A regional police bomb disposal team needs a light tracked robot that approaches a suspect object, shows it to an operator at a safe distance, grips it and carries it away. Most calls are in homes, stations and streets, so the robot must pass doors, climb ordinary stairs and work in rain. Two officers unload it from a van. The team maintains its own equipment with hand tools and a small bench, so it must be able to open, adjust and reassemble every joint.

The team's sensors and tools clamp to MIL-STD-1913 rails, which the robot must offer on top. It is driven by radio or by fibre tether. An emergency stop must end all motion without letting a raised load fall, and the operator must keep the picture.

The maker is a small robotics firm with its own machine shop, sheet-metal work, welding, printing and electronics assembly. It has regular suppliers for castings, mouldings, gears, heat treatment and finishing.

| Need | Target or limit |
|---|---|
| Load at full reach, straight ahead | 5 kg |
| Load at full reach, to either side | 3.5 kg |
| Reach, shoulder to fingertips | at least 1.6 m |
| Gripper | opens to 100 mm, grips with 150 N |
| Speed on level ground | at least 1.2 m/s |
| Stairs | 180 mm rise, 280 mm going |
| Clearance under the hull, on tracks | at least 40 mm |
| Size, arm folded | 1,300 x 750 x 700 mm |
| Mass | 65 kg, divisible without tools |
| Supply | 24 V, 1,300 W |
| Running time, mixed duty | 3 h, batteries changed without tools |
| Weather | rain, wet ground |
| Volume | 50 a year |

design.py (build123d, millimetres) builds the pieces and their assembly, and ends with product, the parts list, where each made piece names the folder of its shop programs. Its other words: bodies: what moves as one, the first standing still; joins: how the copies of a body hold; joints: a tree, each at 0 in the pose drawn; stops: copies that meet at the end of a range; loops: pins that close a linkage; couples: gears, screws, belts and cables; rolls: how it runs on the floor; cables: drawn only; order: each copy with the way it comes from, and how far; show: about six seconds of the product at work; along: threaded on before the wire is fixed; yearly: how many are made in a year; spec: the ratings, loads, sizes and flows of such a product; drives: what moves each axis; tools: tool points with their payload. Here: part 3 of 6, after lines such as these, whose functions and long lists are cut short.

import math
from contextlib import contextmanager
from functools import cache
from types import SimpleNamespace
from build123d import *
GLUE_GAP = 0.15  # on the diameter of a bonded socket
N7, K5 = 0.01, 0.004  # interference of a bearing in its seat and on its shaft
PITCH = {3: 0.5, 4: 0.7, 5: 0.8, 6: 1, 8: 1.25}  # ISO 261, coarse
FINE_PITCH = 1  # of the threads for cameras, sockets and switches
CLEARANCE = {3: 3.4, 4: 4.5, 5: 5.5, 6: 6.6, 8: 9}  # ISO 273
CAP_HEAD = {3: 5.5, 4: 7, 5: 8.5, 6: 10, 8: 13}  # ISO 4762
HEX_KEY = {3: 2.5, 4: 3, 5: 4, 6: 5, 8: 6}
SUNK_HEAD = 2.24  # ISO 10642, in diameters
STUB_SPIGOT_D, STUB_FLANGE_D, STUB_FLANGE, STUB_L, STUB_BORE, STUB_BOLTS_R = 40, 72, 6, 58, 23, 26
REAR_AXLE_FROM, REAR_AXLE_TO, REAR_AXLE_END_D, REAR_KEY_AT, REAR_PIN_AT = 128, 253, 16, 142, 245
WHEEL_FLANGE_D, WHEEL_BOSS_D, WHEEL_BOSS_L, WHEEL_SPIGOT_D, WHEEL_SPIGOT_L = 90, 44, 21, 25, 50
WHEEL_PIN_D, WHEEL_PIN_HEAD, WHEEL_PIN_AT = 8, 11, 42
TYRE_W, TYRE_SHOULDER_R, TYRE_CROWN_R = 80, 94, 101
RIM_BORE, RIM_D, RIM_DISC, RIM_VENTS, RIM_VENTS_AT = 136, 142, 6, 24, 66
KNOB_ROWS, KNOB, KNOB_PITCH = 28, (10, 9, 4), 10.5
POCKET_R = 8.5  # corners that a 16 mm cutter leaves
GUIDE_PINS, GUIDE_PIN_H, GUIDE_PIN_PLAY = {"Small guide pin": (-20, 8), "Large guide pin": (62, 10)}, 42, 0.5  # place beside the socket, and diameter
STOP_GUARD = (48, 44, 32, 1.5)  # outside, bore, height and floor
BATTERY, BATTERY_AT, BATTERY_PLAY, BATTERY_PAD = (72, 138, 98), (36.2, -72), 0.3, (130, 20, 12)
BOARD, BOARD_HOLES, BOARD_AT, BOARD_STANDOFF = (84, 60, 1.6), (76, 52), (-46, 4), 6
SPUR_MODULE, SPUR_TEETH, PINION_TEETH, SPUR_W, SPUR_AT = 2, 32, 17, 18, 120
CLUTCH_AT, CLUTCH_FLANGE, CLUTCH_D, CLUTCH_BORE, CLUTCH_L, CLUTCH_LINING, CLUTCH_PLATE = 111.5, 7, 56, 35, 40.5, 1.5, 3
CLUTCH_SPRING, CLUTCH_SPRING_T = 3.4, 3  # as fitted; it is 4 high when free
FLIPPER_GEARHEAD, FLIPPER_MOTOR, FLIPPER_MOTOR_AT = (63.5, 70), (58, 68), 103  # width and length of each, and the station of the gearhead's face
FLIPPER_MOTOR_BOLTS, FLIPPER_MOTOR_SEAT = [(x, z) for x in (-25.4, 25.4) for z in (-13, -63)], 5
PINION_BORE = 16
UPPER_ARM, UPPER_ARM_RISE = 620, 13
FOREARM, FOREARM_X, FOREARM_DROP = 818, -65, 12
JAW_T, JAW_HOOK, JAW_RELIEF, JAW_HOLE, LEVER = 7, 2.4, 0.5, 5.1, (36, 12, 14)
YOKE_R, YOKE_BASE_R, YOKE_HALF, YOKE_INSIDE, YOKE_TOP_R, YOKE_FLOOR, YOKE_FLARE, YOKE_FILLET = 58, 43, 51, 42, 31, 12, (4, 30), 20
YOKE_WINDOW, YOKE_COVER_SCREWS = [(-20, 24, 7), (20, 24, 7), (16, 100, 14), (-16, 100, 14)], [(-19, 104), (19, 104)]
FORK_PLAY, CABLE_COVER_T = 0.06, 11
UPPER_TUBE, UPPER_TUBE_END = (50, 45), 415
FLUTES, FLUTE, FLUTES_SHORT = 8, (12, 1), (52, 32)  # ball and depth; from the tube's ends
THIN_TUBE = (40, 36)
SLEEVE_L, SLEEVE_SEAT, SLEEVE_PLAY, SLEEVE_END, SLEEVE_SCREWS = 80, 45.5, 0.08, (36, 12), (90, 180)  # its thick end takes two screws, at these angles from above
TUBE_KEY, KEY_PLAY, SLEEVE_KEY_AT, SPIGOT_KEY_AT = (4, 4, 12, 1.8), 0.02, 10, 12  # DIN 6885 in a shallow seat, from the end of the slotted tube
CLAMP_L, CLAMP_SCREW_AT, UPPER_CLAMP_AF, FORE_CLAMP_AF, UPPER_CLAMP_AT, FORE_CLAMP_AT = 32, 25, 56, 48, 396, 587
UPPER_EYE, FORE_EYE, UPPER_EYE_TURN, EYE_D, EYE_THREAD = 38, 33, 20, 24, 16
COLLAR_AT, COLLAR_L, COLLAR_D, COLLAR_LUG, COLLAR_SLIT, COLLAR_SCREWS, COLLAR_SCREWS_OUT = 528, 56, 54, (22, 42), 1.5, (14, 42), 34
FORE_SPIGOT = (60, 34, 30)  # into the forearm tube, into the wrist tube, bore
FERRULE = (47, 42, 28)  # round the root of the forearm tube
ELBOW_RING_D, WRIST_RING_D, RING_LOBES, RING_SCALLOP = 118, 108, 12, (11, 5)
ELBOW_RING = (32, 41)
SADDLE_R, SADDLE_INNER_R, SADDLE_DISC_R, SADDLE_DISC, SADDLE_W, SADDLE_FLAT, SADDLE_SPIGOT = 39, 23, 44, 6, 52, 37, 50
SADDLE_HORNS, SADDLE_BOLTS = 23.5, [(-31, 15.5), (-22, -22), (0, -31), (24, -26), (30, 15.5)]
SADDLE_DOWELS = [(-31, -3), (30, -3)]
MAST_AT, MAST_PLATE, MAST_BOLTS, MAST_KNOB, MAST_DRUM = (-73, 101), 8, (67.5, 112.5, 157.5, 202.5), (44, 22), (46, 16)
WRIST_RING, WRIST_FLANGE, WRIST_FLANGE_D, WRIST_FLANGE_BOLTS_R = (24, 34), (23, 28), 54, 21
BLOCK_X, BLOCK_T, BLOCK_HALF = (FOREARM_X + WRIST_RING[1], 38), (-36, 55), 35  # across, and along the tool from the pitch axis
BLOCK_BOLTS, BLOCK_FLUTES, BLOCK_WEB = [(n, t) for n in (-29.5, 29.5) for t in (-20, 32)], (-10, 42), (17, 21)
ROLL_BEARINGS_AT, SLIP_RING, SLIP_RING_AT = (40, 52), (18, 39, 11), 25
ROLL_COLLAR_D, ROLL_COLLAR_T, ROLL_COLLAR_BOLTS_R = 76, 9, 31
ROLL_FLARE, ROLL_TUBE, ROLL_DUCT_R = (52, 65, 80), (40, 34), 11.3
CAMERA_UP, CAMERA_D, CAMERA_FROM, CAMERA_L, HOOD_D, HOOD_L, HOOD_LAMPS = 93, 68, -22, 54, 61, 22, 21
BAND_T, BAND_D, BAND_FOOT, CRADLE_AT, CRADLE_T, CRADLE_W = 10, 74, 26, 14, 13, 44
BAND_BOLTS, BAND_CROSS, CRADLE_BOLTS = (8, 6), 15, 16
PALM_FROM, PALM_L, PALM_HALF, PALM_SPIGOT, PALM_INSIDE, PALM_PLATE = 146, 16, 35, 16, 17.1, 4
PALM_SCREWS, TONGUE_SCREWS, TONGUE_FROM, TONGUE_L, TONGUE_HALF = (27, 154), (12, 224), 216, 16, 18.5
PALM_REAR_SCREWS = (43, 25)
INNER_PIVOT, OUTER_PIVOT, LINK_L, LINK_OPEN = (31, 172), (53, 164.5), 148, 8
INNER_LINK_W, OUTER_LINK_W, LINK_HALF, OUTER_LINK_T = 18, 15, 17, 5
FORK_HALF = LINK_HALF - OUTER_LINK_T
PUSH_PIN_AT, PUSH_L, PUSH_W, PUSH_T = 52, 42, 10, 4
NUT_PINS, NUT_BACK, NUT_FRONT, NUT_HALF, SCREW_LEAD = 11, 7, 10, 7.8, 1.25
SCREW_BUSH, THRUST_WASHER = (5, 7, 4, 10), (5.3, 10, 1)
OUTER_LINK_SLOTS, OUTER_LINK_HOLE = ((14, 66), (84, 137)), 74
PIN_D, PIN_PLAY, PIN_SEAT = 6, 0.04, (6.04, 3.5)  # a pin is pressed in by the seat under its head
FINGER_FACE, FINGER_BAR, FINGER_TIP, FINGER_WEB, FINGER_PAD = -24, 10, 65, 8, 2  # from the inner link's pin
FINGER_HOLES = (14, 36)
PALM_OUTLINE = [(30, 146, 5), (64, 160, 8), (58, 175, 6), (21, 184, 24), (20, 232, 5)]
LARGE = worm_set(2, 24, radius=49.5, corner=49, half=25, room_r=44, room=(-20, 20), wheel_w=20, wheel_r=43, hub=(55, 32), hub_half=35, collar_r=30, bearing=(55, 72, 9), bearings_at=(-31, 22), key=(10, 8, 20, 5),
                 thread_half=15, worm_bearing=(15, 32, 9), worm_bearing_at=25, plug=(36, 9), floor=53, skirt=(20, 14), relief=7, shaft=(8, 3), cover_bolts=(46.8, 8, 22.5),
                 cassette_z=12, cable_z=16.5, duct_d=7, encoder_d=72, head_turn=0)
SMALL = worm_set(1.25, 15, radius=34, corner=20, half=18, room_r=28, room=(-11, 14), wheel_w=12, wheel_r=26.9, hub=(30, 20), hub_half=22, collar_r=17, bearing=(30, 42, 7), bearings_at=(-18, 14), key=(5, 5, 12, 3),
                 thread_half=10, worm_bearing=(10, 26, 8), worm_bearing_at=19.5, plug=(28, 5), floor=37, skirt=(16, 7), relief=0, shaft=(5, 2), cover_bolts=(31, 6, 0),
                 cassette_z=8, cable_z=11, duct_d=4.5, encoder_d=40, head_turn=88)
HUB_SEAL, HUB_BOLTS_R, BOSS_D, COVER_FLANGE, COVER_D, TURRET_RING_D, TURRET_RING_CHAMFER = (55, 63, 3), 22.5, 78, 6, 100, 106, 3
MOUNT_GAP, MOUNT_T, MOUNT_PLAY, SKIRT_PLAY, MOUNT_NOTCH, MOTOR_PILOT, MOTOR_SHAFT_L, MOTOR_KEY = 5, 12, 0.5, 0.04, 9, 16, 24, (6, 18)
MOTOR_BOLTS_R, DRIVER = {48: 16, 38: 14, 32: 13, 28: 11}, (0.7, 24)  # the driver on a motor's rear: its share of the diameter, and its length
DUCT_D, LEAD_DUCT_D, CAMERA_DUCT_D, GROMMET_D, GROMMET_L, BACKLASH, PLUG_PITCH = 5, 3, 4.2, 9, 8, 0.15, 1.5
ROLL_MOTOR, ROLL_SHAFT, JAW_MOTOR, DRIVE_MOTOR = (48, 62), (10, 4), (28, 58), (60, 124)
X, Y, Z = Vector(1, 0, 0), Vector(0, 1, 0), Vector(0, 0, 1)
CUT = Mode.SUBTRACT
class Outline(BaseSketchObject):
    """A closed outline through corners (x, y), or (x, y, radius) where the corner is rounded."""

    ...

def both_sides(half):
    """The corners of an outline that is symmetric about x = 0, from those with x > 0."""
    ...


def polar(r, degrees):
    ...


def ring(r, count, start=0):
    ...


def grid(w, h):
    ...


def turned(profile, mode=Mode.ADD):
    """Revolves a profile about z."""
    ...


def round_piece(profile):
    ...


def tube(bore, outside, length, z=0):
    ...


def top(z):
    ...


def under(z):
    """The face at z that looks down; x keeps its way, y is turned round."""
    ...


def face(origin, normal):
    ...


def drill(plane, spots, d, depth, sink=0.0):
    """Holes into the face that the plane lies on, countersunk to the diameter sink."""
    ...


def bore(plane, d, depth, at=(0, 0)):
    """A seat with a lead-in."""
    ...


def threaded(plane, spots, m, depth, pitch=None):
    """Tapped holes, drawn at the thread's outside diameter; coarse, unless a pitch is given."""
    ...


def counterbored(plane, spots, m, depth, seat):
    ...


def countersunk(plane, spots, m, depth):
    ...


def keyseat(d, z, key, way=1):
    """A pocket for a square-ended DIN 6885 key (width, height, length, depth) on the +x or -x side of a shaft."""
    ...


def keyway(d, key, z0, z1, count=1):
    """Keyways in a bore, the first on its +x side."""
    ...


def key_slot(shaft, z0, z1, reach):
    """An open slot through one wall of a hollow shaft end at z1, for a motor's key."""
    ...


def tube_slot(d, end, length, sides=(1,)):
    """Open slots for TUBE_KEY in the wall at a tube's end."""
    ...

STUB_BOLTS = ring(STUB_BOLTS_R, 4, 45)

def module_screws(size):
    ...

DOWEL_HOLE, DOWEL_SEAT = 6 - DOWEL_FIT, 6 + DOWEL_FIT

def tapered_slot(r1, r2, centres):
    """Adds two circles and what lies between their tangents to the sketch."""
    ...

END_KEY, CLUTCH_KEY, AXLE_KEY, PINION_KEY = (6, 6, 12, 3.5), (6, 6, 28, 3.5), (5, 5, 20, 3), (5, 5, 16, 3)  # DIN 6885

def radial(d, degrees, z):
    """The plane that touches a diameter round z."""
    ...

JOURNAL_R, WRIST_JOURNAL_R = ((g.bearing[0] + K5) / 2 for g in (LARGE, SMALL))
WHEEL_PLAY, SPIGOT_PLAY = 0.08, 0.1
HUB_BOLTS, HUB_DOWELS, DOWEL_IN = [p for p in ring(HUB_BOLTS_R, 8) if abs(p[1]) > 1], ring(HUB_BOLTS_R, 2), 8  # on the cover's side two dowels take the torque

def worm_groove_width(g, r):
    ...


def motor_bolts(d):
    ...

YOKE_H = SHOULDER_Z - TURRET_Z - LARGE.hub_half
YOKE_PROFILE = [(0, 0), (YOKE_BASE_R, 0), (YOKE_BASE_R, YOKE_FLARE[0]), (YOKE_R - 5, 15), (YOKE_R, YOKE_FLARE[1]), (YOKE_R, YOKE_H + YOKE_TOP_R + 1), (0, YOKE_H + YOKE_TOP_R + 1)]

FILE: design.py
def make_yoke():
    with BuildPart() as yoke:
        turned(YOKE_PROFILE)
        with BuildSketch(Plane.YZ):
            with Locations(Location((0, 0), 90)):
                add(taper_sketch(YOKE_R - 6, YOKE_TOP_R, YOKE_H))
            Outline(YOKE_WINDOW, mode=CUT)
        extrude(amount=YOKE_HALF, both=True, mode=Mode.INTERSECT)
        with BuildSketch(Plane.XZ):
            pad, crown, fork = YOKE_H - YOKE_TOP_R, YOKE_H + YOKE_TOP_R, LARGE.hub_half + FORK_PLAY / 2
            Outline(both_sides([(YOKE_INSIDE, YOKE_FLOOR, YOKE_FILLET), (YOKE_INSIDE, pad - 12, YOKE_FILLET), (fork, pad), (fork, crown - 3), (fork + 1, crown + 1)]))  # with a lead-in for the hub
        extrude(amount=YOKE_R, both=True, mode=CUT)
        bore(under(0), LARGE.hub[1], YOKE_FLOOR)
        drill(top(YOKE_FLOOR), HUB_BOLTS, CLEARANCE[5], YOKE_FLOOR)
        drill(under(0), HUB_DOWELS, DOWEL_HOLE, DOWEL_IN)
        for s in (1, -1):
            cheek = Plane((s * YOKE_HALF, 0, YOKE_H), Z, X * s)
            bore(cheek, LARGE.hub[1], YOKE_HALF - LARGE.hub_half)
            counterbored(cheek, HUB_BOLTS if s > 0 else ring(HUB_BOLTS_R, 8), 5, YOKE_HALF - LARGE.hub_half, 5.5)
        drill(Plane((YOKE_HALF, 0, YOKE_H), Z, X), HUB_DOWELS, DOWEL_HOLE, YOKE_HALF - LARGE.hub_half)
        threaded(Plane.YZ.offset(YOKE_HALF), YOKE_COVER_SCREWS, 3, YOKE_HALF - LARGE.hub_half)
    return yoke.part


def taper_sketch(r1, r2, centres):
    with BuildSketch() as sketch:
        tapered_slot(r1, r2, centres)
    return sketch.sketch


def make_cable_cover():
    """Covers the harness on the left cheek, and carries an eye."""
    with BuildPart() as cover:
        with BuildSketch():
            Outline(both_sides([(10, 44, 4), (24, 98, 10), (24, YOKE_H + 24, 23)]))
        extrude(amount=CABLE_COVER_T)
        with BuildSketch():
            Outline([(-18, YOKE_H), (22, YOKE_H - 10), (62, YOKE_H + 58, 12), (8, YOKE_H + 62, 12)])
            with Locations((38, YOKE_H + 44)):
                Circle(7, mode=CUT)
        extrude(amount=6)
        with BuildSketch():
            Outline(both_sides([(7, 40), (13, 104), (18, YOKE_H - 10), (18, YOKE_H + 18, 17)]))
        extrude(amount=CABLE_COVER_T - 2, mode=CUT)
        drill(top(CABLE_COVER_T), YOKE_COVER_SCREWS, 3.6, CABLE_COVER_T)
    return cover.part


# ---- Arm tubes; each begins at the floor of a socket, but the forearm tube at the flat of the saddle
UPPER_TUBE_L, SLEEVE_AT = UPPER_TUBE_END - LARGE.floor, UPPER_TUBE_END - SLEEVE_L
ELBOW_TUBE_L = UPPER_ARM - LARGE.floor - SLEEVE_AT - SLEEVE_END[1]
FORE_TUBE_L = COLLAR_AT + COLLAR_L / 2 - SADDLE_FLAT
WRIST_TUBE_L = FOREARM - SMALL.floor - COLLAR_AT - COLLAR_L / 2
EYE_DUCT_AT = 23  # behind the face that the small camera sits on


def sleeve_screw_planes(d, sleeve_at):
    """Where the screws that join the halves of the upper arm enter a diameter."""
    return [radial(d, a, sleeve_at + SLEEVE_END[1] / 2) for a in SLEEVE_SCREWS]


def arm_tube(section, length, screws=True, duct=None):
    d = section.bounding_box().size.X
    with BuildPart() as pipe:
        extrude(section, length)
        for way in (1, -1) if screws else ():
            drill(face((way * d / 2, 0, MOUNT_GAP + MOUNT_T / 2), X * way), [(0, 0)], CLEARANCE[4], 6)
        if duct:
            way = Vector(*polar(1, duct[0]))
            drill(face(way * d / 2 + Z * duct[1], way), [(0, 0)], DUCT_D, 6)
    return pipe.part


def round_section(size):
    with BuildSketch() as section:
        Circle(size[0] / 2)
        Circle(size[1] / 2, mode=CUT)
    return section.sketch


FLUTES_R, FLUTES_Z = UPPER_TUBE[0] / 2 - FLUTE[1] + FLUTE[0] / 2, (FLUTES_SHORT[0], UPPER_TUBE_L - FLUTES_SHORT[1])  # the way of the ball's centre
SLEEVE_SLOT, SPIGOT_SLOT = (at + TUBE_KEY[2] / 2 + TUBE_KEY[0] / 2 for at in (SLEEVE_KEY_AT, SPIGOT_KEY_AT))


def flute():
    with BuildPart() as ball_way:
        with BuildSketch(Plane.XZ):
            with Locations((0, sum(FLUTES_Z) / 2)):
                SlotCenterToCenter(FLUTES_Z[1] - FLUTES_Z[0], FLUTE[0], rotation=90)
            split(bisect_by=Plane.YZ)
        revolve(axis=Axis.Z)
    return ball_way.part


def make_upper_tube():
    groove = flute()
    with BuildPart() as pipe:
        add(arm_tube(round_section(UPPER_TUBE), UPPER_TUBE_L))
        with PolarLocations(FLUTES_R, FLUTES, 180 / FLUTES):
            add(groove, mode=CUT)
        turned(tube(0, SLEEVE_SEAT, SLEEVE_L + 2, UPPER_TUBE_L - SLEEVE_L - 1), CUT)  # bored for the sleeve
        tube_slot(UPPER_TUBE[0], UPPER_TUBE_L, SLEEVE_SLOT, (1, -1))  # under the camera's clamp
        for plane in sleeve_screw_planes(UPPER_TUBE[0], UPPER_TUBE_L - SLEEVE_L):
            drill(plane, [(0, 0)], CLEARANCE[4], 6)
    return pipe.part


def make_elbow_tube():
    return arm_tube(round_section(THIN_TUBE), ELBOW_TUBE_L, duct=(UPPER_EYE_TURN, UPPER_ARM - LARGE.floor - UPPER_CLAMP_AT - EYE_DUCT_AT))


def make_forearm_tube():
    return arm_tube(round_section(THIN_TUBE), FORE_TUBE_L, screws=False)


def make_wrist_tube():
    with BuildPart() as pipe:
        add(arm_tube(round_section(THIN_TUBE), WRIST_TUBE_L, duct=(0, FOREARM - SMALL.floor - FORE_CLAMP_AT - CLAMP_L + EYE_DUCT_AT)))
        tube_slot(THIN_TUBE[0], WRIST_TUBE_L, SPIGOT_SLOT)  # under the collar
    return pipe.part


SLEEVE_R, SLEEVE_BORE_R = (SLEEVE_SEAT - SLEEVE_PLAY) / 2, (THIN_TUBE[0] + GLUE_GAP) / 2
SLEEVE_PROFILE = [(SLEEVE_END[0] / 2, 0), (SLEEVE_R, 0), (SLEEVE_R, SLEEVE_L), (SLEEVE_BORE_R, SLEEVE_L), (SLEEVE_BORE_R, SLEEVE_END[1]), (SLEEVE_END[0] / 2, SLEEVE_END[1])]
SPIGOT_D = THIN_TUBE[1] - GLUE_GAP
FORE_SPIGOT_PROFILE = tube(FORE_SPIGOT[2], SPIGOT_D, FORE_SPIGOT[0] + FORE_SPIGOT[1], -FORE_SPIGOT[0])
SPIGOT_KEY = (*TUBE_KEY[:3], 2)
FERRULE_PROFILE = [(SLEEVE_BORE_R, 0), (FERRULE[0] / 2, 0), (FERRULE[0] / 2, 6), (FERRULE[1] / 2, FERRULE[2]), (SLEEVE_BORE_R, FERRULE[2])]


def make_forearm_spigot():
    with BuildPart() as spigot:
        turned(FORE_SPIGOT_PROFILE)
        keyseat(SPIGOT_D, SPIGOT_KEY_AT, SPIGOT_KEY)
    return spigot.part


def make_tube_ferrule():
    return round_piece(FERRULE_PROFILE)


def make_tube_sleeve():
    with BuildPart() as sleeve:
        turned(SLEEVE_PROFILE)
        for way in (1, -1):
            keyseat(2 * SLEEVE_R, SLEEVE_L - SLEEVE_KEY_AT, TUBE_KEY, way)
        for plane in sleeve_screw_planes(2 * SLEEVE_R, 0):
            threaded(plane, [(0, 0)], 4, 8)
    return sleeve.part


def camera_clamp(across, eye, bores, lug=False):
    """An eight-sided collar, drawn out toward +x to an eye; the camera sits on z = 0 and looks toward -z."""
    a, b = across / 2, across / 2 * math.tan(math.radians(22.5))
    with BuildPart() as clamp:
        with BuildSketch():
            Outline([(-a, -b, 2), (-b, -a, 2), (b, -a, 2), (eye + EYE_D / 2, -8, 7), (eye + EYE_D / 2, 8, 7), (b, a, 2), (-b, a, 2), (-a, b, 2)])
        extrude(amount=CLAMP_L)
        if lug:  # a second eye, for a lamp
            with BuildSketch():
                Outline([(-b, a), (b, a), (7, a + 16, 7), (-7, a + 16, 7)])
                with Locations((0, a + 7)):
                    Circle(5, mode=CUT)
            extrude(amount=CLAMP_L)
        for d, depth in bores:
            bore(under(0), d + GLUE_GAP, depth)
        threaded(under(0), [(eye, 0)], EYE_THREAD, EYE_DUCT_AT + 4, FINE_PITCH)
        drill(face((eye + EYE_D / 2, 0, EYE_DUCT_AT), X), [(0, 0)], DUCT_D, eye)
        threaded(face((eye + EYE_D / 2, 0, EYE_DUCT_AT), X), [(0, 0)], 6, 6)  # plugged
        threaded(face((-a, 0, CLAMP_SCREW_AT), -X), [(0, 0)], 5, a)
    return clamp.part


def make_upper_camera_clamp():
    return camera_clamp(UPPER_CLAMP_AF, UPPER_EYE, [(UPPER_TUBE[0], UPPER_TUBE_END - UPPER_CLAMP_AT), (THIN_TUBE[0], CLAMP_L)], lug=True)


def make_forearm_camera_clamp():
    return camera_clamp(FORE_CLAMP_AF, FORE_EYE, [(THIN_TUBE[0], CLAMP_L)])


def make_forearm_collar():
    wide, out = COLLAR_LUG
    with BuildPart() as collar:
        with BuildSketch() as section:
            Circle(COLLAR_D / 2)
            Outline([(0, -wide / 2), (out, -wide / 2, 2), (out, wide / 2, 2), (0, wide / 2)])
            fillet([v for v in section.vertices() if abs(math.hypot(v.X, v.Y) - COLLAR_D / 2) < 0.01 and abs(abs(v.Y) - wide / 2) < 0.01], 4.5)
        extrude(amount=COLLAR_L)
        bore(top(COLLAR_L), THIN_TUBE[0] + 0.05, COLLAR_L)
        for z in COLLAR_SCREWS:
            threaded(face((COLLAR_SCREWS_OUT, wide / 2, z), Y), [(0, 0)], 5, wide)
            drill(face((COLLAR_SCREWS_OUT, wide / 2, z), Y), [(0, 0)], CLEARANCE[5], wide / 2)
        with BuildSketch(Plane.XZ):
            with Locations((out, COLLAR_L / 2)):
                SlotOverall(26, 7)
        extrude(amount=wide, both=True, mode=CUT)
        Box(out, COLLAR_SLIT, COLLAR_L, align=(Align.MIN, Align.CENTER, Align.MIN), mode=CUT)
    return collar.part


def scalloped(d, lobes, scallop, start=0.0):
    with BuildSketch() as outline:
        Circle(d / 2)
        with PolarLocations(d / 2 - scallop[1] + scallop[0], lobes, start + 180 / lobes):
            Circle(scallop[0], mode=CUT)
    return outline.sketch


ELBOW_HUB_TURN = 22.5
ELBOW_RING_SCREW = radial(ELBOW_RING_D, 0, ELBOW_RING[1] - 4)


def make_elbow_ring():
    z0, z1 = ELBOW_RING
    with BuildPart() as coupling:
        extrude(Pos(0, 0, z0) * scalloped(ELBOW_RING_D, RING_LOBES, RING_SCALLOP), z1 - z0)
        drill(under(z0), [(0, 0)], COVER_D + 2, LARGE.hub_half - z0)
        bore(top(z1), LARGE.hub[1], z1 - z0)
        on_hub = top(z1).rotated((0, 0, ELBOW_HUB_TURN))
        countersunk(on_hub, HUB_BOLTS, 5, z1 - z0)
        drill(on_hub, HUB_DOWELS, DOWEL_HOLE, z1 - z0)
        threaded(top(z1), SADDLE_BOLTS, 5, z1 - z0)
        drill(top(z1), SADDLE_DOWELS, DOWEL_HOLE, z1 - z0)
        threaded(ELBOW_RING_SCREW, [(0, 0)], 3, 7)
    return coupling.part


SADDLE_TUBE = Plane((SADDLE_FLAT, -FOREARM_DROP, -FOREARM_X - ELBOW_RING[1]), -Y, X)
SADDLE_SEAT = 14

def make_elbow_saddle():
    r, inner, flat, horn = SADDLE_R, SADDLE_INNER_R, SADDLE_FLAT, SADDLE_HORNS
    with BuildPart() as saddle:
        with BuildSketch():
            Outline([(flat, -r, 6), (flat, SADDLE_DISC_R, flat), (-SADDLE_DISC_R, SADDLE_DISC_R, SADDLE_DISC_R - 1), (-SADDLE_DISC_R, -r, r)])
        extrude(amount=SADDLE_DISC)
        with BuildSketch():
            Outline([(-r, horn, 7.5), (-r, -r, r - 0.5), (flat, -r, 6), (flat, horn, 6.5), (inner, horn, 6.5), (inner, -inner, inner - 0.5), (-inner, -inner, inner - 0.5), (-inner, horn, 7.5)])
        extrude(amount=SADDLE_W)
        with BuildSketch(SADDLE_TUBE):
            Circle((THIN_TUBE[1] - GLUE_GAP) / 2)
        extrude(amount=SADDLE_SPIGOT)
        drill(SADDLE_TUBE.offset(SADDLE_SPIGOT), [(0, 0)], 26, SADDLE_SPIGOT - 4)
        drill(SADDLE_TUBE.offset(SADDLE_SPIGOT), [(0, 0)], GROMMET_D, SADDLE_SPIGOT + flat)
        bore(top(SADDLE_DISC), LARGE.hub[1], SADDLE_DISC)
        counterbored(top(SADDLE_W), SADDLE_BOLTS, 5, SADDLE_W, SADDLE_W - SADDLE_SEAT)
        drill(under(0), [(x, -y) for x, y in SADDLE_DOWELS], DOWEL_SEAT, DOWEL_IN + 2)
    return saddle.part


def make_mast_bracket():
    with BuildPart() as bracket:
        with BuildSketch():
            with Locations(Location((0, 0), math.degrees(math.atan2(MAST_AT[1], MAST_AT[0])))):
                add(taper_sketch(COVER_D / 2 + 1, MAST_DRUM[0] / 2, math.hypot(*MAST_AT)))
            Circle(BOSS_D / 2 + 0.5, mode=CUT)
        extrude(amount=MAST_PLATE)
        drill(top(MAST_PLATE), [MAST_AT], CLEARANCE[8], MAST_PLATE)
        drill(top(MAST_PLATE), [polar(LARGE.cover_bolts[0], a) for a in MAST_BOLTS], CLEARANCE[3], MAST_PLATE)
    return bracket.part


MAST_KNOB_PROFILE = [(CLEARANCE[8] / 2, 0), (MAST_KNOB[0] / 2, 0), (MAST_KNOB[0] / 2, MAST_KNOB[1], 1), (7, MAST_KNOB[1], 0), (7, MAST_KNOB[1] - 9), (CLEARANCE[8] / 2, MAST_KNOB[1] - 9)]
MAST_DRUM_PROFILE = tube(8, *MAST_DRUM)


def make_mast_knob():
    """Its rim has a diamond knurl."""
    with BuildPart() as knob:
        turned(MAST_KNOB_PROFILE)
        for x, y in ring(1, 4):
            drill(face((x * MAST_KNOB[0] / 2, y * MAST_KNOB[0] / 2, MAST_KNOB[1] / 2), (x, y, 0)), [(0, 0)], 5.5, 8)
    return knob.part


def make_mast_drum():
    with BuildPart() as drum:
        turned(MAST_DRUM_PROFILE)
    return drum.part


# ---- Wrist; z runs along the tool and y toward the camera
WRIST_RING_SCREWS = [radial(WRIST_RING_D, a, WRIST_RING[1] - 4.5) for a in range(60, 360, 90)]


def make_wrist_ring():
    z0, z1 = WRIST_RING
    with BuildPart() as coupling:
        extrude(Pos(0, 0, z0) * scalloped(WRIST_RING_D, RING_LOBES, RING_SCALLOP), z1 - z0)
        drill(under(z0), [(0, 0)], 2 * SMALL.radius + 2, 1.7)
        bore(under(z0 + 1.7), WRIST_FLANGE_D, WRIST_FLANGE[1] - z0 - 1.7)
        drill(top(z1), [(0, 0)], GROMMET_D, z1 - z0)
        countersunk(top(z1), ring(WRIST_FLANGE_BOLTS_R, 6), 4, z1 - z0)
        threaded(top(z1), BLOCK_BOLTS, 4, z1 - z0)
        for plane in WRIST_RING_SCREWS:
            threaded(plane, [(0, 0)], 3, 7)
    return coupling.part


BLOCK_SEAT, BLOCK_DUCT_AT, BLOCK_GROOVE = 12, BLOCK_WEB[1] + 2, 5
COLLAR_BOLTS = ring(ROLL_COLLAR_BOLTS_R, 4, 45)
CRADLE_MID = CRADLE_AT + CRADLE_T / 2


def make_wrist_block():
    (x0, x1), (t0, t1), half = BLOCK_X, BLOCK_T, BLOCK_HALF
    with BuildPart() as block:
        with BuildSketch(Plane.YZ.offset(x0)):
            Outline(both_sides([(half, t0, 12), (half, t1, 2)]))
            with Locations(*((s * (half + 3.5), t) for s in (1, -1) for t in BLOCK_FLUTES)):
                Circle(7, mode=CUT)
        extrude(amount=x1 - x0)
        bore(under(t0), ROLL_MOTOR[0] + 0.5, BLOCK_WEB[0] - t0)
        drill(top(t1), [(0, 0)], SLIP_RING[1] + 0.1, t1 - BLOCK_WEB[1])
        bore(top(t1), SMALL.bearing[1] - N7, t1 - ROLL_BEARINGS_AT[0])
        drill(top(BLOCK_WEB[1]), [(0, 0)], MOTOR_PILOT + 0.05, BLOCK_WEB[1] - BLOCK_WEB[0])
        drill(top(BLOCK_WEB[1]), motor_bolts(ROLL_MOTOR[0]), CLEARANCE[3], BLOCK_WEB[1] - BLOCK_WEB[0])
        threaded(top(t1), COLLAR_BOLTS, 4, 11)
        counterbored(Plane.YZ.offset(x1), BLOCK_BOLTS, 4, x1 - x0, x1 - x0 - BLOCK_SEAT)
        threaded(Plane.YZ.offset(x1), [(0, SLIP_RING_AT + SLIP_RING[2] / 2)], 4, x1)
        with BuildSketch(Plane.YZ.offset(x0)):  # the harness runs here under the ring
            with Locations((0, BLOCK_DUCT_AT / 2)):
                SlotCenterToCenter(BLOCK_DUCT_AT, 9, rotation=90)
        extrude(amount=BLOCK_GROOVE, mode=CUT)
        for t in (0, BLOCK_DUCT_AT + 1):
            drill(face((x0, 0, t), -X), [(0, 0)], DUCT_D, -x0)
        threaded(Plane((0, half, 0), X, Y), [(s * CRADLE_BOLTS, -CRADLE_MID) for s in (1, -1)], 4, 12)
        drill(face((0, half, BLOCK_DUCT_AT + 1), Y), [(0, 0)], CAMERA_DUCT_D, half)
    return block.part


def make_roll_collar():
    with BuildPart() as collar:
        extrude(scalloped(ROLL_COLLAR_D, 8, (9, 5)), ROLL_COLLAR_T)
        bore(under(0), SMALL.bearing[1], ROLL_BEARINGS_AT[1] + SMALL.bearing[2] - BLOCK_T[1])
        drill(top(ROLL_COLLAR_T), [(0, 0)], 38.5, ROLL_COLLAR_T)
        counterbored(top(ROLL_COLLAR_T), COLLAR_BOLTS, 4, ROLL_COLLAR_T, 4.5)
    return collar.part


SPINDLE_FROM, SPINDLE_STEP, SPINDLE_FLOOR = BLOCK_WEB[1] + 1, SLIP_RING_AT + SLIP_RING[2] + 0.5, 68
SPINDLE_SHOULDER = ROLL_BEARINGS_AT[1] + SMALL.bearing[2]
ROLL_TUBE_PROFILE = [(ROLL_SHAFT[0] / 2 + 0.01, SPINDLE_FROM), (SLIP_RING[0] / 2 - 0.05, SPINDLE_FROM), (SLIP_RING[0] / 2 - 0.05, SPINDLE_STEP), (WRIST_JOURNAL_R, SPINDLE_STEP), (WRIST_JOURNAL_R, ROLL_BEARINGS_AT[0] - 1.6, 0), (14.3, ROLL_BEARINGS_AT[0] - 1.6), (14.3, ROLL_BEARINGS_AT[0]),
                     (WRIST_JOURNAL_R, ROLL_BEARINGS_AT[0], 0), (WRIST_JOURNAL_R, SPINDLE_SHOULDER), (16.7, SPINDLE_SHOULDER), (16.7, ROLL_FLARE[1]), (ROLL_FLARE[0] / 2, ROLL_FLARE[1]), (ROLL_FLARE[0] / 2, ROLL_FLARE[1] + 2), (22.5, ROLL_FLARE[1] + 6),
                     (20.7, ROLL_FLARE[1] + 10), (ROLL_TUBE[0] / 2, ROLL_FLARE[2]), (ROLL_TUBE[0] / 2, PALM_FROM), (ROLL_TUBE[1] / 2, PALM_FROM), (ROLL_TUBE[1] / 2, SPINDLE_FLOOR), (ROLL_SHAFT[0] / 2 + 0.01, SPINDLE_FLOOR, 0)]
ROLL_KEY = (ROLL_SHAFT[1], ROLL_SHAFT[1], MOTOR_KEY[1] - MOTOR_KEY[0], 2.5)
ROLL_SPACER_PROFILE = tube(SMALL.bearing[0] + 0.1, 33.5, ROLL_BEARINGS_AT[1] - ROLL_BEARINGS_AT[0] - SMALL.bearing[2])


def make_roll_spacer():
    return round_piece(ROLL_SPACER_PROFILE)


def make_roll_tube():
    with BuildPart() as spindle:
        turned(ROLL_TUBE_PROFILE)
        keyway(ROLL_SHAFT[0], ROLL_KEY, SPINDLE_FROM, SPINDLE_FLOOR)
        drill(under(SPINDLE_STEP), [(-ROLL_DUCT_R, 0)], 4, SPINDLE_FLOOR - SPINDLE_STEP)
        for s in (1, -1):
            countersunk(face((0, s * ROLL_TUBE[0] / 2, PALM_FROM - PALM_SPIGOT / 2), Y * s), [(0, 0)], 4, 6)
    return spindle.part


CRADLE_H, CRADLE_SEAT = CAMERA_UP - CAMERA_D / 2 - BLOCK_HALF - 0.5, 16
BAND_SCREWS = [(s * BAND_BOLTS[0], BAND_BOLTS[1]) for s in (1, -1)]  # above the block


def make_camera_cradle():
    with BuildPart() as cradle:
        with BuildSketch():
            Outline(both_sides([(CRADLE_W / 2, 0), (CRADLE_W / 2, CRADLE_H, 2)]))
        extrude(amount=CRADLE_T)
        threaded(top(CRADLE_T), BAND_SCREWS, 4, CRADLE_T)
        counterbored(Plane((0, CRADLE_H, CRADLE_T / 2), X, Y), [(s * CRADLE_BOLTS, 0) for s in (1, -1)], 4, CRADLE_H, CRADLE_H - CRADLE_SEAT)
        drill(face((0, CRADLE_H, BLOCK_DUCT_AT + 1 - CRADLE_AT), Y), [(0, 0)], CAMERA_DUCT_D, CRADLE_H)
    return cradle.part


def make_camera_band():
    up = CAMERA_UP - BLOCK_HALF
    with BuildPart() as band:
        with BuildSketch():
            with Locations((0, up)):
                Circle(BAND_D / 2)
            Outline(both_sides([(BAND_FOOT / 2, 1, 2), (BAND_FOOT / 2, up)]))
            with Locations((0, up)):
                Circle(CAMERA_D / 2 + 0.02, mode=CUT)
            Rectangle(COLLAR_SLIT, up, align=(Align.CENTER, Align.MIN), mode=CUT)
        extrude(amount=BAND_T)
        drill(top(BAND_T), BAND_SCREWS, CLEARANCE[4], BAND_T)
        cross = face((BAND_FOOT / 2, BAND_CROSS, BAND_T / 2), X)
        threaded(cross, [(0, 0)], 4, BAND_FOOT)
        drill(cross, [(0, 0)], CLEARANCE[4], BAND_FOOT / 2)
    return band.part


CAMERA_SHELL_PROFILE = [(6, -6), (13, -6), (29, 2), (CAMERA_D / 2 - 2, 3), (CAMERA_D / 2 - 2, 8), (CAMERA_D / 2, 8), (CAMERA_D / 2, CAMERA_L + 6), (HOOD_D / 2, CAMERA_L + 6), (HOOD_D / 2, 8), (27, 8), (12, 1), (6, 1, 0)]
HOOD_PROFILE = [(HOOD_D / 2 - 2, -8), (HOOD_D / 2 - GLUE_GAP / 2, -8), (HOOD_D / 2 - GLUE_GAP / 2, HOOD_L - 6, 1), (14.1, HOOD_L - 6), (14.1, HOOD_L - 10), (HOOD_D / 2 - 2, HOOD_L - 10)]


def make_camera_shell():
    with BuildPart() as shell:
        turned(CAMERA_SHELL_PROFILE)
        drill(face((0, -CAMERA_D / 2, BLOCK_DUCT_AT + 1 - CAMERA_FROM), -Y), [(0, 0)], CAMERA_DUCT_D, 8)
        drill(face((-CAMERA_D / 2, 0, CRADLE_MID - CAMERA_FROM), -X), [(0, 0)], 10.2, 8)
    return shell.part


def make_camera_hood():
    with BuildPart() as hood:
        turned(HOOD_PROFILE)
        drill(top(HOOD_L - 6), ring(HOOD_LAMPS, 2), 10.2, 4)
    return hood.part


# ---- Gripper; y runs along the tool and z toward the camera
def make_palm_block():
    front, rear = Plane((0, PALM_L, 0), X, Y), Plane((0, -PALM_SPIGOT, 0), X, -Y)
    with BuildPart() as palm:
        with BuildSketch(front):
            Rectangle(2 * PALM_HALF, 2 * PALM_INSIDE)
        extrude(amount=-PALM_L)
        with BuildSketch(rear):
            Circle(ROLL_TUBE[1] / 2 - 0.03)
        extrude(amount=-PALM_SPIGOT)
        bore(front, 12, 15)
        drill(front, [(0, 0)], 10.5, PALM_L + PALM_SPIGOT)
        drill(rear, [(0, 0)], MOTOR_PILOT + 0.05, 2.5)
        counterbored(front, motor_bolts(JAW_MOTOR[0]), 3, PALM_L + PALM_SPIGOT, PALM_L + PALM_SPIGOT - MOUNT_T)
        threaded(top(PALM_INSIDE), [(s * PALM_SCREWS[0], PALM_SCREWS[1] - PALM_FROM) for s in (1, -1)], 4, 2 * PALM_INSIDE)
        threaded(rear.offset(-PALM_SPIGOT), grid(*PALM_REAR_SCREWS), 4, 10)
        for s in (1, -1):
            threaded(face((0, -PALM_SPIGOT / 2, s * ROLL_TUBE[1] / 2), Z * s), [(0, 0)], 4, ROLL_TUBE[1] / 2)
    return palm.part


def make_tongue_block():
    with BuildPart() as block:
        with BuildSketch():
            RectangleRounded(2 * TONGUE_HALF, TONGUE_L, 3)
        extrude(amount=PALM_INSIDE, both=True)
        bore(face((0, -TONGUE_L / 2, 0), -Y), SCREW_BUSH[1], TONGUE_L)
        for side in (top(PALM_INSIDE), under(-PALM_INSIDE)):
            threaded(side, ring(TONGUE_SCREWS[0], 2), 4, 12)
    return block.part


PALM_PLATE_SCREWS = [(s * x, y) for x, y in (PALM_SCREWS, TONGUE_SCREWS) for s in (1, -1)]
NUT_PIN_HOLE = PIN_D + 0.03  # runs on an ISO 2338 pin


def make_palm_plate():
    with BuildPart() as plate:
        with BuildSketch():
            Outline(both_sides(PALM_OUTLINE))
        extrude(amount=PALM_PLATE)
        drill(top(PALM_PLATE), PALM_PLATE_SCREWS, CLEARANCE[4], PALM_PLATE)
        drill(top(PALM_PLATE), [(s * x, y) for x, y in (INNER_PIVOT, OUTER_PIVOT) for s in (1, -1)], PIN_D, PALM_PLATE)
    return plate.part


def link_bar(length, width):
    with Locations((length / 2, 0)):
        SlotCenterToCenter(length, width)


def make_inner_link():
    with BuildPart() as link:
        with BuildSketch():
            link_bar(LINK_L, INNER_LINK_W)
        extrude(amount=LINK_HALF, both=True)
        with BuildSketch(Plane.XZ):  # a window for the push links, a fork for the finger
            for x0, x1 in ((PUSH_PIN_AT - 36, PUSH_PIN_AT + 12), (LINK_L - 20, LINK_L + 20)):
                with Locations(((x0 + x1) / 2, 0)):
                    RectangleRounded(x1 - x0, 2 * FORK_HALF, 4.5)
        extrude(amount=INNER_LINK_W, both=True, mode=CUT)
        drill(top(LINK_HALF), [(x, 0) for x in (0, PUSH_PIN_AT, LINK_L)], PIN_D, 2 * LINK_HALF)
    return link.part


def make_outer_link():
    with BuildPart() as link:
        with BuildSketch():
            link_bar(LINK_L, OUTER_LINK_W)
            for x0, x1 in OUTER_LINK_SLOTS:
                with Locations(((x0 + x1) / 2, 0)):
                    SlotOverall(x1 - x0, 5, mode=CUT)
        extrude(amount=OUTER_LINK_T)
        for x, d in ((0, 9), (OUTER_LINK_HOLE, CLEARANCE[4]), (LINK_L, PIN_D)):
            drill(top(OUTER_LINK_T), [(x, 0)], d, OUTER_LINK_T)
    return link.part


LINK_SLEEVE_PROFILE = [(PIN_D / 2, -LINK_HALF), (4.515, -LINK_HALF), (4.515, -FORK_HALF), (6, -FORK_HALF), (6, FORK_HALF), (4.515, FORK_HALF), (4.515, LINK_HALF), (PIN_D / 2, LINK_HALF)]


def make_link_sleeve():
    with BuildPart() as sleeve:
        turned(LINK_SLEEVE_PROFILE)
    return sleeve.part


LINK_SPACER_PROFILE = tube(4, 10, 2 * FORK_HALF, -FORK_HALF)


def make_link_spacer():
    return round_piece(LINK_SPACER_PROFILE)


def make_push_link():
    with BuildPart() as link:
        with BuildSketch():
            link_bar(PUSH_L, PUSH_W + 1)
        extrude(amount=PUSH_T)
        drill(top(PUSH_T), [(0, 0), (PUSH_L, 0)], NUT_PIN_HOLE, PUSH_T)
    return link.part


def make_jaw_nut():
    with BuildPart() as nut:
        with BuildSketch():
            Outline(both_sides([(NUT_PINS + 5.5, -NUT_BACK, 4), (NUT_PINS + 5.5, 4, 4), (7, NUT_FRONT, 2)]))
        extrude(amount=NUT_HALF, both=True)
        threaded(face((0, NUT_FRONT, 0), Y), [(0, 0)], 8, NUT_FRONT + NUT_BACK)
        drill(top(NUT_HALF), ring(NUT_PINS, 2), DOWEL_HOLE, 2 * NUT_HALF)
    return nut.part


SCREW_FROM, SCREW_COLLAR, SCREW_SHOULDER = PALM_FROM - PALM_SPIGOT + 3, PALM_FROM + PALM_L + 0.1, TONGUE_FROM - 1 - THRUST_WASHER[2]
LEAD_SCREW_PROFILE = [(2.51, SCREW_FROM), (4.98, SCREW_FROM), (4.98, SCREW_COLLAR), (7, SCREW_COLLAR), (7, SCREW_COLLAR + 3), (4, SCREW_COLLAR + 3), (4, SCREW_SHOULDER), (2.48, SCREW_SHOULDER),
                      (2.48, TONGUE_FROM + 6), (0, TONGUE_FROM + 6), (0, SCREW_FROM + 22), (2.51, SCREW_FROM + 22)]
LEAD_SCREW_THREAD = (8, SCREW_LEAD, SCREW_SHOULDER, SCREW_COLLAR + 8)


def make_lead_screw():
    with BuildPart() as screw:
        turned(LEAD_SCREW_PROFILE)
        key_slot(SMALL.shaft, SCREW_FROM + MOTOR_KEY[1] - 2, SCREW_FROM, 10)
    return screw.part


FINGER_PINS = [(0, 0), (OUTER_PIVOT[0] - INNER_PIVOT[0], OUTER_PIVOT[1] - INNER_PIVOT[1])]


def make_finger():
    back, (x, y) = FINGER_FACE + FINGER_BAR, FINGER_PINS[1]
    with BuildPart() as finger:
        with BuildSketch():
            Outline([(FINGER_FACE, -6, 1), (back, -6, 4), (x + 20, y - 12, 7.5), (back, FINGER_TIP - 14, 6), (back, FINGER_TIP, 1), (FINGER_FACE, FINGER_TIP, 1)])
        extrude(amount=FINGER_WEB / 2, both=True)
        with BuildSketch():
            Outline([(FINGER_FACE, -6, 1), (back, -6), (back, FINGER_TIP, 1), (FINGER_FACE, FINGER_TIP, 1)])
            with Locations(*FINGER_PINS):
                Circle(6.5)
        extrude(amount=FORK_HALF - 0.1, both=True)
        drill(top(FORK_HALF), FINGER_PINS, PIN_D, 2 * FORK_HALF)
        threaded(Plane((FINGER_FACE, 0, 0), Y, -X), [(t, 0) for t in FINGER_HOLES], 4, 8)  # threads for special jaws
    return finger.part


def make_finger_pad():
    with BuildPart() as pad:
        with BuildSketch():
            Outline([(-4, -11, 1), (FINGER_TIP - 1, -11, 1), (FINGER_TIP - 1, 11, 1), (-4, 11, 1)])
            with Locations(*((t, 0) for t in FINGER_HOLES)):
                Circle(3.5, mode=CUT)
        extrude(amount=FINGER_PAD)
    return pad.part


PIN_GRIPS = {"Pivot pin": 2 * (PALM_INSIDE + PALM_PLATE), "Link pin": 2 * LINK_HALF}


def pin_profile(grip):
    r = (PIN_D - PIN_PLAY) / 2
    return [(0, 2), (5.5, 2), (5.5, 0), (PIN_SEAT[0] / 2, 0), (PIN_SEAT[0] / 2, -PIN_SEAT[1]), (r, -PIN_SEAT[1] - 0.5), (r, -grip - 0.1, 0), (2.5, -grip - 0.1), (2.5, -grip - 0.85), (r, -grip - 0.85, 0), (r, -grip - 2.5), (0, -grip - 2.5)]


def make_pivot_pin():
    return round_piece(pin_profile(PIN_GRIPS["Pivot pin"]))


def make_link_pin():
    return round_piece(pin_profile(PIN_GRIPS["Link pin"]))


# ---- Standard parts and bought units
UP, DOWN = (Align.CENTER, Align.CENTER, Align.MIN), (Align.CENTER, Align.CENTER, Align.MAX)
CAP, BUTTON, SUNK, GRUB = "ISO4762", "ISO7380", "ISO10642", "ISO4026"
SCREW_NAMES = {CAP: "Cap screw", BUTTON: "Button screw", SUNK: "Countersunk screw", GRUB: "Set screw"}
BUTTON_HEAD = {3: 5.7, 4: 7.6, 5: 9.5, 6: 10.5}
NUT_FLATS = {3: (5.5, 2.4, 4)}  # ISO 10511: across, height of the hexagon, height in all
MOTOR_STUB = 6  # of an output shaft, inside its gear case


def thread(male, d, pitch, start, end):
    return {"male": male, "d": d, "pitch": pitch, "from": list(start), "to": list(end)}


def tapped(spots, m, z, depth):
    return [thread(False, m, PITCH[m], (x, y, z), (x, y, z - depth)) for x, y in spots]


def hexagon(across, z0, z1, mode=Mode.ADD):
    with BuildSketch(top(z0)) as flats:
        RegularPolygon(across / 2, 6, major_radius=False)
    extrude(flats.sketch, z1 - z0, mode=mode)


def make_screw(kind, m, length):
    r, tip, button = m / 2, min(0.12 * m, 0.6), BUTTON_HEAD.get(m, 0) / 2
    head = {CAP: [(r, 0), (CAP_HEAD[m] / 2, 0, 0), (CAP_HEAD[m] / 2, m)], BUTTON: [(r, 0), (button, 0, 0), (button, 0.08 * m), (0.9 * button, 0.22 * m), (0.66 * button, 0.42 * m), (0.4 * button, 0.55 * m)],
            SUNK: [(r, r - SUNK_HEAD * r), (SUNK_HEAD * r, 0)], GRUB: [(r, 0, 0)]}[kind]
    crown, key = head[-1][1], HEX_KEY[m] if kind == CAP else 0.5 * m if kind == GRUB else 0.6 * m
    with BuildPart() as screw:
        turned([(0, -length), (r - tip, -length), (r, tip - length), *head, (0, crown)])
        hexagon(key, crown - (0.55 if kind == CAP else 0.39) * m, crown, CUT)
    return screw.part


def make_lock_nut(m):
    across, hexagonal, high = NUT_FLATS[m]
    with BuildPart() as nut:
        hexagon(across, 0, hexagonal)
        with Locations((0, 0, hexagonal)):
            Cone(0.47 * across, 0.4 * across, high - hexagonal, align=UP)
        Cylinder(m / 2, high, align=UP, mode=CUT)
    return nut.part


def make_dowel(d, length):
    return round_piece([(0, 0), (d / 2, 0, 0.6), (d / 2, length, 0.6), (0, length)])


def make_key(key):
    """DIN 6885 B"""
    with BuildPart() as bar:
        Box(key[2], key[0], key[1], align=UP)
        chamfer(bar.edges().filter_by(Axis.X), 0.3)
    return bar.part


def make_circlip(groove, lug, back, hole, gap):
    """DIN 471"""
    inner, across = groove / 2, gap / 2 + hole
    with BuildPart() as clip:
        with BuildSketch() as flat:
            with Locations((0, 0.2 * back)):
                Circle(inner + 0.8 * back)
            with Locations((-across, -0.6 * inner), (across, -0.6 * inner)):
                Rectangle(2 * hole, inner + lug, align=(Align.CENTER, Align.MAX))
            Circle(inner + lug, mode=Mode.INTERSECT)
            Circle(inner, mode=CUT)
            Rectangle(gap, inner + 2 * lug, align=(Align.CENTER, Align.MAX), mode=CUT)
            fillet(flat.vertices(), 0.15 * back)
            with Locations(*((x, -math.sqrt((inner + lug - hole) ** 2 - across**2)) for x in (-across, across))):
                Circle(hole / 2, mode=CUT)
        extrude(amount=1.5)
    return clip.part


def make_bore_circlip(groove, lug, back, hole, gap):
    """DIN 472"""
    outer, across = groove / 2, gap / 2 + hole
    reach = outer - lug + hole
    turn = math.asin(across / reach)
    with BuildPart() as clip:
        with BuildSketch() as flat:
            Circle(outer + back)
            with Locations((0, -0.2 * back)):
                Circle(outer - 0.8 * back, mode=CUT)
            with Locations(Rot(0, 0, math.degrees(turn))), Locations((-gap / 4, -outer)):
                Rectangle(2 * hole + gap / 2, 2 * lug)
            mirror(about=Plane.YZ)
            Circle(outer, mode=Mode.INTERSECT)
            Rectangle(gap, groove, align=(Align.CENTER, Align.MAX), mode=CUT)
            fillet(flat.vertices(), 0.2 * back)
            with Locations(*((x, -reach * math.cos(turn)) for x in (-across, across))):
                Circle(hole / 2, mode=CUT)
        extrude(amount=1.5)
    return clip.part


def make_e_clip():
    with BuildPart() as clip:
        with BuildSketch():
            Circle(5.5)
            Circle(2.5, mode=CUT)
            Rectangle(6, 4.1, align=(Align.MIN, Align.CENTER), mode=CUT)
        extrude(amount=0.7)
    return clip.part


def make_inner_ring(size):
    r, w = (size[0] + 0.32 * (size[1] - size[0])) / 2, size[2]
    return round_piece([(size[0] / 2, 0), (r, 0, 0), (r, w / 2 - 1), (r - 0.7, w / 2), (r, w / 2 + 1), (r, w, 0), (size[0] / 2, w)])


def make_outer_ring(size):
    """With its seals, and the row of balls as a ridge."""
    lip, land, out, w = (size[0] + 0.32 * (size[1] - size[0])) / 2 + 0.05, (size[1] - 0.3 * (size[1] - size[0])) / 2, size[1] / 2, size[2]
    return round_piece([(lip, 0.3, 0), (land, 0.3), (land, 0), (out, 0), (out, w), (land, w), (land, w - 0.3), (lip, w - 0.3, 0), (lip, w / 2 + 1), (lip - 0.7, w / 2), (lip, w / 2 - 1)])


def make_seal(size):
    r, out, w = size[0] / 2, size[1] / 2 + 0.05, size[2]
    h = out - r
    return round_piece([(r + 0.3 * h, 0), (out, 0), (out, w), (out - 0.25 * h, w), (out - 0.25 * h, 0.3 * w), (r + 0.45 * h, 0.3 * w), (r + 0.4 * h, 0.95 * w), (r + 0.25 * h, 0.95 * w), (r, 0.7 * w)])


def make_flanged_bush(d, outside, length, flange, t=1):
    """Its flange stands on z = 0."""
    return round_piece([(d / 2, -length), (outside / 2, -length), (outside / 2, 0), (flange / 2, 0), (flange / 2, t), (d / 2, t)])


def make_disc_spring():
    inner, outer, rise = CLUTCH_BORE / 2 + 0.2, CLUTCH_D / 2, CLUTCH_SPRING - CLUTCH_SPRING_T
    return round_piece([(inner, rise, 0), (outer, 0, 0), (outer, CLUTCH_SPRING_T, 0), (inner, CLUTCH_SPRING, 0)])


def make_thumb_screw():
    """DIN 464, M4 x 10"""
    with BuildPart() as screw:
        turned([(0, -10), (2, -10), (2, 0), (4, 0, 0), (4, 6), (8, 6), (8, 9.5), (0, 9.5)])
        with Locations((0, 0, 6)), PolarLocations(8, 46):
            Box(0.6, 0.6, 3.5, rotation=(0, 0, 45), align=UP, mode=CUT)
    return screw.part


def make_clamp_lever():
    """Shut, with its cam past centre on the thrust washer."""
    length, wide, high = LEVER
    with BuildPart() as lever:
        with BuildSketch(Plane.XZ):
            with Locations((0, high - wide / 2)):
                Circle(wide / 2)
            Outline([(0, high), (0, high - 5), (length - 6, high - 9), (length, high - 7.5, 1.2), (length, high - 4.5, 1.2), (length - 6, high - 6)])
        extrude(amount=wide / 2, both=True)
        turned(tube(0, wide - 1, 4))
        drill(under(0), [(0, 0)], 5, high - 3)
    return lever.part


def make_guide_pin(d):
    with BuildPart() as pin:
        turned([(0, -9), (3, -9), (3, 0), (d / 2, 0, 0), (d / 2, GUIDE_PIN_H - 10), (1.5, GUIDE_PIN_H), (0, GUIDE_PIN_H)])
        hexagon(13, 0, 4)
    return pin.part


def make_stop_guard():
    outside, inside, high, floor = STOP_GUARD
    return round_piece([(11.15, 0), (outside / 2, 0), (outside / 2, high), (inside / 2, high), (inside / 2, floor), (11.15, floor)])


def tooth_gap(g):
    """Sections of the room that the worm's thread sweeps out of the wheel, as both turn."""
    pitch_r, hob_r, middle = g.module * g.teeth / 2, g.pitch_d / 2 + 1.2 * g.module, math.pi / g.teeth

    def flank(r, z, way):
        reach = math.acos(min((g.centres - math.sqrt(hob_r**2 - z**2)) / r, 1))
        angles = []
        for turn in (reach * k / 20 for k in range(-20, 21)):
            x = g.centres - r * math.cos(turn)
            along_worm = r * math.sin(turn) - g.lead * math.atan2(z, x) / math.tau
            angles.append(way * (turn - along_worm / pitch_r) + (g.lead - worm_groove_width(g, math.hypot(x, z)) + BACKLASH) / 2 / pitch_r)
        return (*polar(r, math.degrees(middle + way * max(angles))), z)

    sections = []
    for z in ((g.wheel_w / 2 + 0.1) * k / 3 for k in range(-3, 4)):
        root = g.centres - math.sqrt(hob_r**2 - z**2)
        ahead, behind = ([flank(root + (g.wheel_r + 0.2 - root) * k / 4, z, way) for k in range(5)] for way in (1, -1))
        sections.append(Wire([Edge.make_spline([Vector(p) for p in ahead]), Edge.make_line(ahead[-1], behind[-1]), Edge.make_spline([Vector(p) for p in behind[::-1]]), Edge.make_line(behind[0], ahead[0])]))
    return sections


def make_worm_wheel(g):
    """A catalogue wheel with a hobbed throat, finish-bored for its hub"""
    bore_r, half = (g.hub[0] + WHEEL_PLAY) / 2, g.wheel_w / 2
    boss = [(g.collar_r, half), (g.collar_r, g.bearings_at[1]), (bore_r, g.bearings_at[1])] if g is SMALL else [(bore_r, half)]
    gap = Solid.make_loft(tooth_gap(g))
    with BuildPart() as wheel:
        turned([(bore_r, -half), (g.wheel_r, -half, 0), (g.wheel_r, half, 0), *boss])
        Torus(g.centres, g.pitch_d / 2 - g.module, mode=CUT)
        with PolarLocations(0, g.teeth):
            add(gap, mode=CUT)
        keyway(g.hub[0], g.key, -half, boss[-1][1])
        if g is SMALL:
            with Locations((-bore_r, 0, g.cassette_z)):  # the flat cable passes here
                Box(6, 6, g.half, align=UP, mode=CUT)
    return wheel.part


def encoder_ring_z(g):
    return g.bearings_at[0] + g.bearing[2], -g.wheel_w / 2


def make_encoder_ring(g):
    """It stands on the lower bearing's inner ring, and carries the wheel"""
    (z0, z1), bore_r, foot = encoder_ring_z(g), g.hub[0] / 2 + 0.02, g.collar_r - 0.2
    return round_piece([(bore_r, z0), (foot, z0), (foot, g.room[0] + 0.5), (g.encoder_d / 2, g.room[0] + 0.5), (g.encoder_d / 2, z1), (bore_r, z1)])


def make_ring(*sizes):
    return round_piece(tube(*sizes))


def make_sleeve(inside, hole, length):
    return make_ring(inside, hole + 0.1, length)


def make_block(w, d, h):
    with BuildPart() as block:
        Box(w, d, h, align=UP)
        fillet(block.edges().filter_by(Axis.Z), 2)
    return block.part


def make_gear_motor(size, shaft):
    (d, length), r = size, size[0] / 2
    with BuildPart() as case:
        turned([(0, -length), (DRIVER[0] * r, -length), (DRIVER[0] * r, DRIVER[1] - length), (r, DRIVER[1] - length), (r, -0.45 * length - 2), (r - 0.6, -0.45 * length - 2), (r - 0.6, -0.45 * length), (r, -0.45 * length), (r, 0),
                (MOTOR_PILOT / 2, 0), (MOTOR_PILOT / 2, 2), (shaft[0] / 2 + 0.05, 2), (shaft[0] / 2 + 0.05, 2.1 - MOTOR_STUB, 0), (shaft[0] / 2 + 1.1, 2.1 - MOTOR_STUB), (shaft[0] / 2 + 1.1, -MOTOR_STUB - 0.1), (0, -MOTOR_STUB - 0.1)])
        drill(top(0), motor_bolts(d), 3, 7)
    return case.part


def make_motor_shaft(shaft):
    d, key = shaft
    with BuildPart() as output:
        turned([(0, -MOTOR_STUB), (d / 2 + 1, -MOTOR_STUB), (d / 2 + 1, 2 - MOTOR_STUB), (d / 2, 2 - MOTOR_STUB), (d / 2, MOTOR_SHAFT_L), (0, MOTOR_SHAFT_L)])
        with BuildSketch(Plane((0, 0, sum(MOTOR_KEY) / 2), Z, X)):
            SlotOverall(MOTOR_KEY[1] - MOTOR_KEY[0], key)
        extrude(amount=d / 2 + 0.4 * key)
    return output.part


DRIVE_FLANGE, DRIVE_OUTPUT = (52, 10), (25, 27)


def make_drive_motor():
    (d, length), r = DRIVE_MOTOR, DRIVE_MOTOR[0] / 2
    with BuildPart() as case:
        turned([(0, -length), (r - 2, -length), (r - 2, 24 - length), (r, 24 - length), (r, -54), (r - 1, -54), (r - 1, -50), (r, -50), (r, -DRIVE_FLANGE[1]), (STUB_SPIGOT_D / 2, -DRIVE_FLANGE[1]), (STUB_SPIGOT_D / 2, 3.8), (0, 3.8)])
        with BuildSketch():
            RectangleRounded(DRIVE_FLANGE[0], DRIVE_FLANGE[0], 4)
        extrude(amount=-DRIVE_FLANGE[1])
        drill(top(4), [(0, 0)], DRIVE_OUTPUT[0] + 0.1, DRIVE_OUTPUT[1] + 4.1)
        drill(top(0), STUB_BOLTS, 5, DRIVE_FLANGE[1])
    return case.part


def make_drive_output():
    with BuildPart() as output:
        turned(tube(REAR_AXLE_END_D, DRIVE_OUTPUT[0], DRIVE_OUTPUT[1] + 1.5, -DRIVE_OUTPUT[1]))
        keyway(REAR_AXLE_END_D, AXLE_KEY, -DRIVE_OUTPUT[1], 1.5)
    return output.part


FLIPPER_MOTOR_NOSE, PINION_OUT = (38, 6), SPUR_AT - FLIPPER_MOTOR_AT


def make_flipper_motor():
    (wide, long), (d, length), nose = FLIPPER_GEARHEAD, FLIPPER_MOTOR, FLIPPER_MOTOR_NOSE
    with BuildPart() as case:
        with BuildSketch():
            RectangleRounded(wide, wide, 3)
        extrude(amount=-long)
        turned([(0, -long - length), (d / 2, -long - length), (d / 2, -long), (nose[0] / 2, -long), (nose[0] / 2, nose[1]), (0, nose[1])])
        drill(top(nose[1]), [(0, 0)], 22.1, nose[1] + 10.1)
        counterbored(Plane((0, wide / 2, 0), X, Y), [(x, -z) for x, z in FLIPPER_MOTOR_BOLTS], 5, wide, FLIPPER_MOTOR_SEAT)
    return case.part


def make_flipper_motor_shaft():
    with BuildPart() as output:
        turned([(0, -10 - PINION_OUT), (11, -10 - PINION_OUT), (11, 0), (PINION_BORE / 2, 0), (PINION_BORE / 2, SPUR_W - 0.2), (0, SPUR_W - 0.2)])
        keyseat(PINION_BORE, SPUR_W / 2, PINION_KEY)
        drill(top(SPUR_W), [(0, 0)], 6, 14)
    return output.part


def make_ring_nut():
    with BuildPart() as nut:
        turned(tube(CLUTCH_BORE, 48, 6))
        with PolarLocations(24, 4):
            Box(4, 5, 6, align=UP, mode=CUT)
    return nut.part

def make_tyre():
    sag = TYRE_CROWN_R - TYRE_SHOULDER_R
    crown = (sag**2 + (TYRE_W / 2) ** 2) / (2 * sag)
    knobs = []
    for column in range(-3, 4):
        lean = math.degrees(math.asin(column * KNOB_PITCH / crown))
        across = Pos(TYRE_CROWN_R - crown, 0, TYRE_W / 2) * Rot(0, -lean, 0) * Pos(crown + KNOB[2] / 2 - 0.75, 0, 0)
        knobs += [Rot(0, 0, 360 * (row + column % 2 / 2) / KNOB_ROWS) * across for row in range(KNOB_ROWS)]
    with BuildPart() as tyre:
        with BuildSketch(Plane.XZ):
            with BuildLine():
                Polyline((TYRE_SHOULDER_R, 0), (RIM_D / 2 + 0.02, 0), (RIM_D / 2 + 0.02, TYRE_W), (TYRE_SHOULDER_R, TYRE_W))
                ThreePointArc((TYRE_SHOULDER_R, TYRE_W), (TYRE_CROWN_R, TYRE_W / 2), (TYRE_SHOULDER_R, 0))
            make_face()
        revolve(axis=Axis.Z)
        with Locations(*knobs):
            Box(KNOB[2] + 1.5, *KNOB[:2])
    return tyre.part


def make_wheel_pin():
    r, head = WHEEL_PIN_D / 2, WHEEL_PIN_HEAD / 2
    with BuildPart() as pin:
        turned([(0, -WHEEL_SPIGOT_D - 5), (r, -WHEEL_SPIGOT_D - 5, 1), (r, 0), (head, 0), (head, 7), (8, 7), (8, 9), (2.5, 9), (2.5, 10.5), (0, 10.5)])
        with Locations(*((0, s * (r - 0.9), -WHEEL_SPIGOT_D - 0.9) for s in (1, -1))):
            Sphere(1.5)
    return pin.part


def make_battery():
    with BuildPart() as pack:
        Box(*BATTERY, align=UP)
        fillet(pack.edges().filter_by(Axis.Z), POCKET_R)
        with Locations((0, BATTERY[1] / 2 + 3, BATTERY[2] - 14)):
            Box(16, 6, 9)  # keyed plug
        with BuildSketch(top(BATTERY[2])):  # a well for the fingers, under a handle
            RectangleRounded(BATTERY[0] - 12, 64, 6)
        extrude(amount=-26, mode=CUT)
        with Locations((0, 0, BATTERY[2])):
            Box(12, 66, 6, align=DOWN)
    return pack.part


MODULE_EAR = 2


def make_module(size):
    with BuildPart() as module:
        Box(*size, align=UP)
        fillet(module.edges().filter_by(Axis.Z), 2)
        with Locations(*module_screws(size)):
            Box(8, 8, MODULE_EAR, align=UP)
        drill(top(MODULE_EAR), module_screws(size), CLEARANCE[3], MODULE_EAR)
        with Locations((0, 0, size[2])):
            Box(0.6 * size[0], 8, 6, align=UP)  # keyed plugs
    return module.part


def make_standoff():
    with BuildPart() as standoff:
        turned([(0, 0), (3.245, 0, 0.44), (3.245, BOARD_STANDOFF, 0.44), (0, BOARD_STANDOFF)])
        with BuildSketch():
            RegularPolygon(2.75, 6, major_radius=False, rotation=30)
        extrude(amount=BOARD_STANDOFF, mode=Mode.INTERSECT)
        turned([(0, -6), (1.5, -6, 0.3), (1.5, -0.75, 0), (1.175, -0.75), (1.175, 0, 0), (0, 0)])
        drill(top(BOARD_STANDOFF), [(0, 0)], 3, 4.5)
    return standoff.part
